Hand-over after the visit to the contract laboratory and its distributor

They need a hand-held 25 µL syringe with a fixed needle for injecting liquid samples into gas chromatographs. Technicians draw up, set the dose by eye, pierce the inlet's septum and inject. The distributor would take 20,000 a year. Our cost should stay below €15.

**Measuring**
- Half-microlitre marks at least 0.8 mm apart, readable without a lens. A full 25 µL within ±2%.
- No more than 2 µL left in the needle.
- The plunger starts and slides with under 1 N on the bench. A full dose of water goes out in about 1 s.

**Inlet**
- It takes needles of 0.47 to 0.72 mm outside diameter; thicker ones wear out septa sooner. The point must reach 45 to 55 mm past the syringe's nose.
- Usual pressure is 2 bar. There a set dose must stay put with the button released, with threefold reserve. Some methods run at 5 bar, and nothing may leak.
- Piercing takes up to 5 N, with the other hand steadying the needle. A stuck needle gets pulled with 25 N and must stay in.
- Heavy thumbs press 20 N at the end of the stroke. Zero may shift by 0.1 µL at most.

**Handling**
- Samples and rinses are water, ethanol, acetone and hexane. No adhesive may touch the sample. The plunger comes out for wiping.
- The body warms to 60 °C beside the inlet.
- Their tray slots are 160 mm long and 12 mm wide, with the plunger home. Mass below 8 g, because the syringe sometimes stands in the septum by its needle. It mustn't roll off a bench.

We are a laboratory-instrument maker with metal machining, glass working, printing, kilns and bench assembly. Suppliers cover moulded plastics and rubber, stampings, castings, springs, plating, precision tube, wire and bar.

**Design reasoning**

**How long is a microlitre?**

The bore decides almost everything, so I start there. Half a microlitre must take at least 0.8 mm of travel. A 1.0 mm bore has 0.785 mm² of area and gives only 0.64 mm a mark. A 0.7 mm bore reads beautifully, but 25 µL then needs 65 mm of scale. With the rest of this layout unchanged, that makes the syringe 163 mm long, too long for the tray.

I take 0.84 mm. Its area is 0.554 mm², so a 45 mm scale sweeps 24.9 µL and the marks stand 0.9 mm apart. A bore error of 0.003 mm is 0.7% of volume, so a tolerance of ±0.003 mm leaves room within the 2% for errors of scale and stroke.

The barrel has to be clear, straight inside and indifferent to acetone and hexane. A moulded plastic one would need a core pin 0.84 mm thick and some 70 mm long, which would bend under the melt, and acetone attacks the common clear plastics. Borosilicate capillary, shrunk onto a ground mandrel, gives the bore directly. The outside is 5.7 mm. A 7 mm tube would bring the glass alone to 6.5 g and the syringe to more than 8 g, over the limit. At 5.7 mm the glass weighs 4.3 g.

The barrel is 77 mm long: 7 mm at the nose to hold the needle, 45 mm of scale, and 25 mm behind it. That last stretch gives the fingers a hold clear of the marks and still keeps about 20 mm of wire inside the bore at full draw.

For the 51 marks I engrave shallow hollows, 0.08 mm deep, polish them with acid and fire enamel into them. The model has only the hollows so far, with neither enamel nor numerals. Flat printing would be cheaper. The hollow keeps the enamel below the surface that fingers and wipes rub. The root is round, R0.15, because a sharp scratch in glass starts cracks.

**Sealing a bore this small**

One choice is a steel wire lapped to fit the glass. The bores alone vary by 0.006 mm from piece to piece, so each wire would have to be matched to its barrel. The cost aim rules that out. I put a PTFE cap on a stock 0.7 mm wire instead, and any plunger then fits any barrel.

The cap has a body of 0.8 mm and one lip of 0.86 mm, so only the lip touches the glass. The lip bears on a band about 0.117 mm wide. With PTFE at its flow stress of 18 MPa and a wet friction of 0.08, the drag is 0.08 × 18 × π × 0.84 × 0.117 = 0.44 N. I expect about 0.62 N to start it. The inlet at 2 bar pushes back with 0.2 × 0.554 = 0.11 N, so a setting holds fourfold.

The cap is closed in front, so nothing can leak along the wire, and its flat face is the pointer. It slides over a head of 0.55 mm and is swaged into a neck of 0.4 mm. The ledge between them is 0.11 mm², good for about 2 N at 18 MPa. Drawing asks for some 0.7 N, suction included.

The wire is hard-drawn 304. It clears the bore by 0.07 mm a side. At full draw 45 mm of it stands between flange and boss. The stiff boss tilts on its end, so I estimate that it buckles at 1.5 N if the button is left to wander sideways. Starting against 5 bar takes 0.62 + 0.28 = 0.90 N. That is enough reserve for a careful hand, and a finger that keeps the button in line adds much more.

**A needle with no glue in sight of the sample**

I choose a needle of 0.5 mm outside, near the thin end of the inlet's range, to spare the septa. It stands 50 mm past the nose and is 57 mm long in all. A 0.2 mm bore holds 0.0314 × 57 = 1.8 µL; at 0.26 mm it would hold 3.0 µL. Going down to 0.1 mm would take about 5.8 bar to push out 25 µL of water in a second, against 0.36 bar at 0.2 mm. The point is ground at 14°.

Cementing the needle straight into the bore would leave the cement's end facing the sample. So I drill a 0.95 mm seat, 7 mm deep from the nose, and put a short PTFE bush at its bottom. The bush is tight on the needle and in the glass. It centres the needle, dams the cement and stops on the seat's shoulder. The needle's rear end is flush with the bush, and the plunger comes to rest 0.15 mm short of the two.

The bush is 1.6 mm long when free and at most 2.2 mm once squeezed. At least 4.8 mm of needle is then left for epoxy: π × 0.5 × 4.8 = 7.5 mm², or 3.3 MPa at 25 N.

**Something for the fingers**

A flange flared from the glass would put the fingers' pull on a brittle edge, and it would still need flats ground on it. A turned 303 disc is tougher, and its flats are plain milling. At 10.5 mm it fits the tray slot. Two flats 8 mm apart stop it rolling, and on the bench the syringe rests on a flat and on its nose, with the needle clear.

I don't press the disc on. From 20 to 60 °C steel outgrows 5.7 mm of glass by about 0.003 mm, enough to loosen a light fit, while a heavy one strains the glass. A 0.1 mm ring of epoxy in a 1.4 mm deep socket holds it instead. The bond is about 21 mm², or 1.2 MPa at 25 N.

The button is also turned 303, 7 mm across. Its boss, 3.4 mm thick and 12.8 mm long, lands on the flange and is the zero stop. If the cap stopped on the needle instead, a 20 N thumb would put 36 MPa on its 0.554 mm², twice the flow stress of PTFE, and bow the wire against the glass. The boss bears on a ring 0.5 mm wide, which is 4.2 mm² or 4.7 MPa. With the plunger home there are 12.8 mm between button and flange for fingertips.

The cap must never touch first, so it rests 0.15 mm short of the needle, and the zero mark stands there. The seat's depth from the barrel's rear end may vary by ±0.03 mm, the flange's floor and the cap's by ±0.02 mm each, and the plunger's length by ±0.01 mm: 0.08 mm in all. At 60 °C the wire outgrows the glass by another 0.04 mm. The two make 0.12 mm, or 0.07 µL. The wire stops 0.2 mm above the bottom of its 3.2 mm deep hole, so that a gauge can set the length. Cement fills the space below it, and carries only the plunger's own push and pull, about 1 N.

**Making and joining**

At 20,000 a year, turning from bar suits flange, button and cap, and needs no moulds. Tube, wire and PTFE stock are bought to size, and the two-part epoxy is bought in.

- The washed barrel is centred in the flange on a pin and cemented.
- The bush is pressed flush onto the needle's rear end, and the pair is pushed down the seat with a tube. Cement goes on the nose, and a vacuum draws the air out of the ring.
- Cement goes into the button's hole, then the wire. The boss's face is wiped clean, and a gauge holds the wire's tip 70.25 mm from it. After curing, the cap is slid on and swaged.
- The wetted plunger is fed through the flange's countersunk hole and the barrel's funnel. Each syringe is then tested for leaks and by weighing delivered water.

**Against the hand-over note**

- Marks: spacing met, 0.9 mm; reading without a lens is to be tested.
- Full dose: met on paper. Nominal, bore, a ±0.2 mm stroke error and the stop's 0.08 mm add up to −1.6% at worst; weighing confirms it.
- Left in the needle: 1.8 µL with a bore of 0.2 mm, but the model sets no tolerance on it. At 0.21 mm it is 1.97 µL and at 0.22 mm 2.2 µL, so the tube must be ordered with 0.21 mm as its upper limit to keep within 2 µL. The gap in front of the cap holds at most 0.13 µL more.
- Plunger force: estimated at 0.62 N to start and 0.44 N moving; to be tested.
- Full dose in 1 s: met by calculation, at 0.36 bar.
- Needle size and reach: met, 0.5 mm and 50 mm, of which the cement cone covers 0.8 mm.
- Holding at 2 bar: fourfold by estimate; to be tested, also after wear. At 5 bar the reserve is only 1.6, so a finger stays on the button.
- Tight at 5 bar: to be tested.
- Piercing at 5 N: to be tested. Steadied halfway, the needle carries about 9 N. Unsteadied it buckles just below 5 N, the price of a thin needle.
- 25 N pull: 3.3 MPa in the cement; to be tested.
- 20 N thumb: met by calculation for a centred push. The boss takes it at 4.7 MPa, and steel and glass give about 0.001 mm, where 0.1 µL is 0.18 mm. A push more than 1.6 mm off centre can tip the button and bend the wire; that is to be tested, and if the zero shifts by more than 0.1 µL, the boss must get a wider foot.
- Solvents and adhesive: met as drawn, since the sample touches only glass, 304 and PTFE; the bush's seal after warming is to be tested. Rinsing is fine, but soaking attacks the cement.
- Plunger comes out: met. There is no rear stop, so a careless pull some 24 mm past the scale also brings it out.
- 60 °C: to be tested. Steel and epoxy expand more than glass, so it is not for the autoclave.
- Tray: met, 143 mm long and 10.5 mm wide.
- Mass: met, about 7.1 g.
- Rolling: met by the flats.
- Cost: not costed. The interchangeable plunger, stock tube and wire, and plain turning serve it. The engraved scale works against it and is the first thing I would change.

design.py (build123d, millimetres) builds the pieces and their assembly, and ends with product, the parts list, where each made piece names the folder of its shop programs. Its other words: bodies: what moves as one, the first standing still; joins: how the copies of a body hold; joints: a tree, each at 0 in the pose drawn; holds_by: the pair that keeps a setting, or hand, or load; stops: copies that meet at the end of a range; order: each copy with the way it comes from, and how far; show: about six seconds of the product at work; stands: false if it is held, hung or bolted down; set: formed after fitting; comes_out: pulls right out; in_place: wound, tied or threaded where it sits; yearly: how many are made in a year; spec: the ratings, loads, sizes and flows of such a product; turn: leaves its place by turning; tolerances: datums, sizes and fits that matter, by piece.

FILE: design.py
"""25 uL gas-chromatography syringe with a fixed, bevelled needle."""
from math import pi, radians, tan

from build123d import *


# Each piece lies along its own z, which points the way the needle does.

# Barrel: z = 0 is its rear end
BARREL_D, BARREL_L, BARREL_EDGE = 5.7, 77, 0.2
BORE_D = 0.84  # sized on a mandrel to +-0.003, which is 0.7% of volume; sweeps 24.9 uL over the scale
ENTRY_D, ENTRY_L, ENTRY_BLEND = 1.4, 1, 2  # flame-smooth funnel that leads the seal in
NOSE_TO_ZERO, SCALE_L, DIVISIONS = 7, 45, 50  # 0.5 uL a division
ZERO_Z = BARREL_L - NOSE_TO_ZERO
ZERO_GAP = 0.15  # keeps the seal off the needle, whatever the tolerances and the warmth
HOME_Z = ZERO_Z - ZERO_GAP  # the zero mark, where the seal's face comes to rest
SEAT_D, SEAT_MOUTH = 0.95, 1.3  # takes the needle's bush
SHOULDER_L = (SEAT_D - BORE_D) / 2 / tan(radians(118 / 2))  # the drill's cone, which stops the bush just past the zero mark
TICK_DEPTH, TICK_ROOT = 0.08, 0.15
TICK_START, TICK_ARC = 84, 20  # degrees round the barrel
TICK_STEPS = (1, 5, 10)  # every fifth and tenth tick is carried one arc further

# Needle, 25 gauge: z = 0 is its rear end, which stands just past the zero mark
NEEDLE_D, NEEDLE_FREE, BEVEL = 0.5, 50, 14
NEEDLE_BORE = 0.2
NEEDLE_L = NOSE_TO_ZERO + NEEDLE_FREE

# Needle bush: z = 0 is its rear face, flush with the needle's end; it centres the needle and keeps cement and sample apart
BUSH_D, BUSH_BORE, BUSH_L = 1, 0.45, 1.6  # tight on the needle and in the seat

# Flange: z = 0 is its rear face
FLANGE_D, FLANGE_T, FLANGE_FLATS, FLANGE_EDGE = 10.5, 2.2, 8, 0.2
SOCKET_D, SOCKET_DEPTH = 5.9, 1.4
FLANGE_HOLE, FLANGE_MOUTH = 1.2, 2.2  # countersunk, so that its edge doesn't nick the seal
FLANGE_FLOOR = FLANGE_T - SOCKET_DEPTH

# Button: z = 0 is the thumb face
BUTTON_D, BUTTON_T, BUTTON_EDGE = 7, 2.2, 0.3
BOSS_D, BOSS_L, BOSS_EDGE, BOSS_ROOT = 3.4, 12.8, 0.1, 0.2  # lands on the flange, round its countersink, as the zero stop
BUTTON_HOLE, BUTTON_MOUTH, BUTTON_HOLE_DEPTH = 0.8, 1.3, 3.2
BUTTON_L = BUTTON_T + BOSS_L

# Plunger seal, a cap on the wire's end: z = 0 is its front face, the pointer of the scale
SEAL_L = 3
SEAL_D, SEAL_FLOOR = 0.8, 0.4
LIP_D, LIP_LAND, LIP_FLANK = BORE_D + 0.02, 0.05, 0.1  # the only place that touches the glass

# Plunger: z = 0 is the front end of its stub
WIRE_D = 0.7
BOSS_X = -FLANGE_FLOOR  # with the plunger home, the boss stands on the flange
WIRE_PLAY = 0.2  # left at the bottom of the button's hole, so that a gauge sets the plunger's length
WIRE_L = HOME_Z - SEAL_FLOOR - BOSS_X + BUTTON_HOLE_DEPTH - WIRE_PLAY
STUB_L = SEAL_L - SEAL_FLOOR
HEAD_D, HEAD_L, HEAD_EDGE, NECK_D = 0.55, 0.7, 0.05, 0.4  # the cap slides over the head, and is swaged into the neck

# Cement: z = 0 is the face that its bead stands on
NOSE_BEAD_D, NOSE_BEAD_H = 2.6, 0.8
NEEDLE_BOND_L = NOSE_TO_ZERO - BUSH_L
FLANGE_BEAD_D, FLANGE_BEAD_H = 7.2, 1
BOSS_BEAD_D, BOSS_BEAD_H = 1.6, 0.3  # stays inside the flange's countersink
BEAD_LIP = 0.05  # where a bead runs out

# The whole syringe: x = 0 is the barrel's rear end
AXIS_Z = FLANGE_FLATS / 2  # one flat of the flange is on the floor
PULL_OUT = ZERO_Z + FLANGE_FLOOR + 1
BUTTON_X = BOSS_X - BUTTON_L
HEEL_X = ZERO_Z + NEEDLE_L - NEEDLE_D / tan(radians(BEVEL))  # where the bevel begins
PIERCE = NEEDLE_FREE - 2  # how far the needle goes into the inlet
DOSE = SCALE_L * 20 / 25  # the 20 uL mark
LIP_BAND = LIP_LAND + 2 * LIP_FLANK * (LIP_D - BORE_D) / (LIP_D - SEAL_D)  # the width that bears on the glass
LIP_MPA, FRICTION = 18, 0.08  # PTFE at its flow stress, in the wet bore
DRAG = round(FRICTION * LIP_MPA * pi * BORE_D * LIP_BAND, 2)  # 0.44 N; drawn to 25 uL, the unguided wire buckles at 1.5 N
BREAKAWAY = round(1.4 * DRAG, 2)
LIP_IN = HOME_Z - ENTRY_L - LIP_FLANK  # the draw at which the lip leaves the bore

ON_END = (Align.CENTER, Align.CENTER, Align.MIN)
HANGING = (Align.CENTER, Align.CENTER, Align.MAX)


def tick_heights(nth):
    """Every nth tick, from the zero mark back."""
    return [HOME_Z - i * SCALE_L / DIVISIONS for i in range(0, DIVISIONS + 1, nth)]


def make_barrel():
    with BuildPart() as barrel:
        Cylinder(BARREL_D / 2, BARREL_L, align=ON_END)
        chamfer(barrel.edges().filter_by(GeomType.CIRCLE), BARREL_EDGE)
        with BuildSketch(Plane.XZ) as bore:
            Polygon((0, 0), (ENTRY_D / 2, 0), (BORE_D / 2, ENTRY_L), (BORE_D / 2, ZERO_Z - SHOULDER_L), (SEAT_D / 2, ZERO_Z), (0, ZERO_Z), align=None)
            fillet(bore.vertices().sort_by_distance((BORE_D / 2, ENTRY_L))[0], ENTRY_BLEND)
        revolve(axis=Axis.Z, mode=Mode.SUBTRACT)
        with Locations((0, 0, BARREL_L)):
            CounterSinkHole(SEAT_D / 2, SEAT_MOUTH / 2, NOSE_TO_ZERO, counter_sink_angle=90)
        for i, nth in enumerate(TICK_STEPS):
            with BuildSketch(Plane.XZ.rotated((0, 0, TICK_START + i * TICK_ARC))):
                with Locations(*[(BARREL_D / 2 - TICK_DEPTH + TICK_ROOT, z) for z in tick_heights(nth)]):
                    Circle(TICK_ROOT)
            revolve(axis=Axis.Z, revolution_arc=TICK_ARC, mode=Mode.SUBTRACT)
    return barrel.part


def make_needle():
    with BuildPart() as needle:
        with BuildSketch():
            Circle(NEEDLE_D / 2)
            Circle(NEEDLE_BORE / 2, mode=Mode.SUBTRACT)
        extrude(amount=NEEDLE_L)
        bevel = Plane((0, -NEEDLE_D / 2, NEEDLE_L), z_dir=(0, 1, tan(radians(BEVEL))))
        split(bisect_by=bevel, keep=Keep.BOTTOM)
    return needle.part


def make_needle_bush():
    with BuildPart() as bush:
        Cylinder(BUSH_D / 2, BUSH_L, align=ON_END)
        Hole(BUSH_BORE / 2)
    return bush.part


def make_flange():
    with BuildPart() as flange:
        Cylinder(FLANGE_D / 2, FLANGE_T, align=ON_END)
        chamfer(flange.edges().filter_by(GeomType.CIRCLE), FLANGE_EDGE)
        Box(FLANGE_D, FLANGE_FLATS, FLANGE_T, align=ON_END, mode=Mode.INTERSECT)
        with Locations((0, 0, FLANGE_T)):
            Hole(SOCKET_D / 2, SOCKET_DEPTH)
        with Locations(Rot(180, 0, 0)):
            CounterSinkHole(FLANGE_HOLE / 2, FLANGE_MOUTH / 2, counter_sink_angle=90)
    return flange.part


def make_plunger():
    with BuildPart() as plunger:
        Cylinder(HEAD_D / 2, HEAD_L, align=HANGING)
        chamfer(plunger.edges().sort_by(Axis.Z)[-1], HEAD_EDGE)
        with Locations((0, 0, -HEAD_L)):
            Cylinder(NECK_D / 2, STUB_L - HEAD_L, align=HANGING)
        with Locations((0, 0, -STUB_L)):
            Cylinder(WIRE_D / 2, WIRE_L - STUB_L, align=HANGING)
    return plunger.part


def make_plunger_seal():
    with BuildPart() as seal:
        Cylinder(SEAL_D / 2, SEAL_L, align=HANGING)
        with BuildSketch(Plane.XZ):
            Polygon((SEAL_D / 2, 0), (SEAL_D / 2, -LIP_LAND - 2 * LIP_FLANK),
                    (LIP_D / 2, -LIP_LAND - LIP_FLANK), (LIP_D / 2, -LIP_FLANK), align=None)
        revolve(axis=Axis.Z)
        with Locations((0, 0, -SEAL_FLOOR)):
            Cylinder(HEAD_D / 2, HEAD_L, align=HANGING, mode=Mode.SUBTRACT)
            Cylinder(NECK_D / 2, STUB_L, align=HANGING, mode=Mode.SUBTRACT)
    return seal.part


def make_button():
    with BuildPart() as button:
        Cylinder(BUTTON_D / 2, BUTTON_T, align=ON_END)
        chamfer(button.edges().sort_by(Axis.Z)[0], BUTTON_EDGE)
        Cylinder(BOSS_D / 2, BUTTON_L, align=ON_END)
        chamfer(button.edges().sort_by(Axis.Z)[-1], BOSS_EDGE)
        fillet(button.faces().filter_by(Plane.XY).sort_by(Axis.Z)[1].inner_wires()[0].edges(), BOSS_ROOT)
        with Locations((0, 0, BUTTON_L)):
            CounterSinkHole(BUTTON_HOLE / 2, BUTTON_MOUTH / 2, BUTTON_HOLE_DEPTH, counter_sink_angle=90)
    return button.part


def cement(shaft_d, hole_d, mouth_d, depth, bead_d, bead_h):
    """Epoxy that fills the gap round a shaft in its hole, and stands on the mouth as a hollow fillet."""
    shaft, hole, mouth, bead = shaft_d / 2, hole_d / 2, mouth_d / 2, bead_d / 2
    with BuildPart() as fill:
        with BuildSketch(Plane.XZ):
            with BuildLine():
                Polyline((shaft + BEAD_LIP, bead_h), (shaft, bead_h), (shaft, -depth), (hole, -depth), (hole, 0), (bead, 0), (bead, BEAD_LIP))
                RadiusArc((bead, BEAD_LIP), (shaft + BEAD_LIP, bead_h), 3 * bead_h)
            make_face()
            if mouth > hole:
                Polygon((hole, 0), (hole, hole - mouth), (mouth, 0), align=None)
        revolve(axis=Axis.Z)
    return fill.part


def make_needle_cement():
    return cement(NEEDLE_D, SEAT_D, SEAT_MOUTH, NEEDLE_BOND_L, NOSE_BEAD_D, NOSE_BEAD_H)


def make_flange_cement():
    return cement(BARREL_D, SOCKET_D, SOCKET_D, SOCKET_DEPTH, FLANGE_BEAD_D, FLANGE_BEAD_H)


def make_button_cement():
    with BuildPart() as fill:
        add(cement(WIRE_D, BUTTON_HOLE, BUTTON_MOUTH, BUTTON_HOLE_DEPTH, BOSS_BEAD_D, BOSS_BEAD_H))
        with Locations((0, 0, -BUTTON_HOLE_DEPTH)):
            Cylinder(BUTTON_HOLE / 2, WIRE_PLAY, align=ON_END)  # below the wire's end
    return fill.part


def on_axis(x):
    """Lays a piece along the syringe, x from the barrel's rear end, with its own y upward."""
    return Plane((x, 0, AXIS_Z), x_dir=(0, 1, 0), z_dir=(1, 0, 0)).location


if __name__ == "__main__":
    assembly = Compound(children=[
        on_axis(0) * make_barrel(),  # Barrel-1
        on_axis(-FLANGE_FLOOR) * make_flange(),  # Flange-1
        on_axis(SOCKET_DEPTH) * make_flange_cement(),  # Flange cement-1
        on_axis(ZERO_Z) * make_needle(),  # Needle-1
        on_axis(ZERO_Z) * make_needle_bush(),  # Needle bush-1
        on_axis(BARREL_L) * make_needle_cement(),  # Needle cement-1
        on_axis(HOME_Z - SEAL_FLOOR) * make_plunger(),  # Plunger-1
        on_axis(HOME_Z) * make_plunger_seal(),  # Plunger seal-1
        on_axis(BUTTON_X) * make_button(),  # Button-1
        on_axis(BOSS_X) * make_button_cement(),  # Button cement-1
    ])

by_button = {"joint": "draw.slide", "grip": "Button-1", "at": [BUTTON_X + BUTTON_T / 2, 0, AXIS_Z], "hold": "Barrel-1", "source": "worked"}
by_barrel = {"grip": "Barrel-1", "at": [BARREL_L / 5, 0, AXIS_Z]}
in_septum = {**by_barrel, "mate": "GC inlet septum", "source": "estimated from usual septa"}
seal_on_glass = ["Plunger seal-1", "Barrel-1"]

product = {
    "name": "GC microlitre syringe, 25 uL, fixed needle",
    "yearly": 20000,
    "pieces": {
        "Barrel": {"folder": "barrel", "material": "borosilicate glass 3.3", "finish": "clear"},
        "Flange": {"folder": "flange", "material": "stainless steel 303", "finish": "stainless steel"},
        "Flange cement": {"folder": "flange_cement", "material": "cast epoxy", "finish": "#6f766a plastic"},
        "Needle": {"folder": "needle", "material": "stainless steel 304", "finish": "stainless steel"},
        "Needle bush": {"folder": "needle_bush", "material": "PTFE", "finish": "white plastic"},
        "Needle cement": {"folder": "needle_cement", "material": "cast epoxy", "finish": "#6f766a plastic"},
        "Plunger": {"folder": "plunger", "material": "stainless steel 304", "finish": "stainless steel"},
        "Plunger seal": {"folder": "plunger_seal", "material": "PTFE", "finish": "white plastic", "set": True},
        "Button": {"folder": "button", "material": "stainless steel 303", "finish": "stainless steel"},
        "Button cement": {"folder": "button_cement", "material": "cast epoxy", "finish": "#6f766a plastic"},
    },
    # The bush's two press fits: precision tube for bush and needle, and a gauged seat
    "tolerances": {
        "Needle bush": {"features": [{"at": [BUSH_BORE / 2, 0, BUSH_L / 2], "size": [-0.04, 0.04]},
                                     {"at": [BUSH_D / 2, 0, BUSH_L / 2], "size": [-0.015, 0.015]}]},
        "Needle": {"features": [{"at": [NEEDLE_D / 2, 0, BUSH_L / 2], "size": [0, 0.02]}]},
        "Barrel": {"features": [{"at": [SEAT_D / 2, 0, ZERO_Z + BUSH_L / 2], "size": [0, 0.025]}]},
    },
    "bodies": {
        "barrel": ["Barrel-1", "Flange-1", "Flange cement-1", "Needle-1", "Needle bush-1", "Needle cement-1"],
        "plunger": ["Plunger-1", "Plunger seal-1", "Button-1", "Button cement-1"],
    },
    "joins": [
        ["Flange cement-1", "Barrel-1", "glue"], ["Flange cement-1", "Flange-1", "glue"],
        ["Needle cement-1", "Barrel-1", "glue"], ["Needle cement-1", "Needle-1", "glue"],
        ["Button cement-1", "Plunger-1", "glue"], ["Button cement-1", "Button-1", "glue"],
        ["Needle bush-1", "Needle-1", "press"], ["Needle bush-1", "Barrel-1", "press"],
        ["Plunger seal-1", "Plunger-1", "crimp"],
    ],
    # The seal's drag holds a setting threefold against 2.6 bar; at a higher inlet pressure a finger stays on the button.
    "joints": [{"name": "draw", "type": "turn-slide", "on": "barrel", "moves": "plunger", "at": [ZERO_Z, 0, AXIS_Z], "axis": [-1, 0, 0],
                "range": {"slide": [0, PULL_OUT], "turn": [-180, 180]}, "comes_out": True, "holds_by": seal_on_glass}],
    "stops": [{"joint": "draw.slide", "at": 0, "between": ["Button-1", "Flange-1"]}],
    "order": [
        {"put": ["Barrel-1"]},
        {"put": ["Flange-1"], "from": [-1, 0, 0], "travel": 5},
        {"put": ["Flange cement-1"], "in_place": "poured"},
        {"group": "needle", "steps": [
            {"put": ["Needle-1"]},
            {"put": ["Needle bush-1"], "from": [-1, 0, 0], "travel": 5},  # started over a taper pin, and pressed flush on a flat anvil
        ]},
        {"put": ["@needle"], "from": [1, 0, 0], "travel": 10},  # a tube over the needle pushes the bush down to its shoulder
        {"put": ["Needle cement-1"], "in_place": "poured"},
        {"group": "plunger", "steps": [
            {"put": ["Button-1"]},
            {"put": ["Button cement-1"], "from": [1, 0, 0], "travel": 5},  # dosed through the hole's open mouth
            {"put": ["Plunger-1"], "from": [1, 0, 0], "travel": 5},  # into the wet cement, whose surplus rises as the fillet
            {"put": ["Plunger seal-1"], "from": [1, 0, 0], "travel": 5},
        ]},
        {"put": ["@plunger"], "from": [-1, 0, 0], "travel": PULL_OUT + 3},
    ],
    "show": [{"move": {"draw.slide": SCALE_L}, "seconds": 2.5}, {"move": {"draw.slide": DOSE}, "seconds": 1.5}, {"move": {"draw.slide": 0}, "seconds": 1.5}],
    "stands": False,  # it is held in the hand
    "spec": {
        "size": [143, FLANGE_D, FLANGE_FLATS], "grams": 7.1, "bar": 6, "range_c": [10, 70],
        "wetted": ["Barrel-1", "Needle-1", "Needle bush-1", "Plunger seal-1"],
        "meets": ["water", "ethanol", "acetone", "hexane"],
        "flows": [{"of": "water", "bar": 6, "in": [HEEL_X, 0, AXIS_Z], "out": [ZERO_Z - SCALE_L / 2, 0, AXIS_Z],
                   "open": {"draw.slide": SCALE_L}, "bore": NEEDLE_BORE}],
        # The bore's rating, a firm thumb on the stop, the needle's pull-out, and piercing, with a second hand guiding the needle
        "loads": [{"in": "Barrel-1", "bar": 6},
                  {"on": "Button-1", "newtons": 20, "way": [1, 0, 0], "at": [BUTTON_X, 0, AXIS_Z]},
                  {"on": "Needle-1", "newtons": 30, "way": [1, 0, 0], "at": [HEEL_X, 0, AXIS_Z]},
                  {"on": "Needle-1", "newtons": 5, "way": [-1, 0, 0], "at": [HEEL_X, 0, AXIS_Z]}],
        "acts": [
            {"act": "lift", "mate": "bench", **by_barrel, "source": "worked", "from": 0, "to": 50, "by": ["weight"],
             "curve": [[0, 0], [1, 0.07], [50, 0.07]]},
            {"act": "syringe plunger: rinse and draw", **by_button, "from": 0, "to": SCALE_L, "by": [seal_on_glass, "suction"],
             "curve": [[0, 0], [0.1, BREAKAWAY], [0.5, DRAG], [SCALE_L, DRAG]]},
            {"act": "syringe plunger: set the dose", **by_button, "from": SCALE_L, "to": DOSE, "by": [seal_on_glass],
             "curve": [[SCALE_L, 0], [SCALE_L - 0.1, BREAKAWAY], [SCALE_L - 0.5, DRAG], [DOSE, DRAG]]},
            {"act": "pierce the septum", **in_septum, "from": 0, "to": PIERCE,
             "by": ["the point cutting the septum", "the septum gripping the needle"], "curve": [[0, 0], [3, 3.5], [5, 1], [PIERCE, 1]]},
            {"act": "syringe plunger: inject", **by_button, "from": DOSE, "to": 0, "by": [seal_on_glass, "back pressure"],
             "curve": [[DOSE, 0], [DOSE - 0.1, BREAKAWAY + 0.2], [DOSE - 0.5, DRAG + 0.2], [0.1, DRAG + 0.2], [0, 3]]},
            {"act": "withdraw from the septum", **in_septum, "from": PIERCE, "to": 0,
             "by": ["the septum gripping the needle"], "curve": [[PIERCE, 1], [3, 1], [0, 0]]},
            {"act": "syringe plunger: take out to clean", **by_button, "from": 0, "to": PULL_OUT, "by": [seal_on_glass],
             "curve": [[0, 0], [0.1, BREAKAWAY], [0.5, DRAG], [LIP_IN - 0.3, DRAG], [LIP_IN, 0], [PULL_OUT, 0]]},
            {"act": "syringe plunger: refit", **by_button, "from": PULL_OUT, "to": 0, "by": [seal_on_glass],
             "curve": [[PULL_OUT, 0], [LIP_IN, 0], [LIP_IN - 0.3, BREAKAWAY], [SCALE_L, DRAG], [0, DRAG]]},
        ],
    },
}
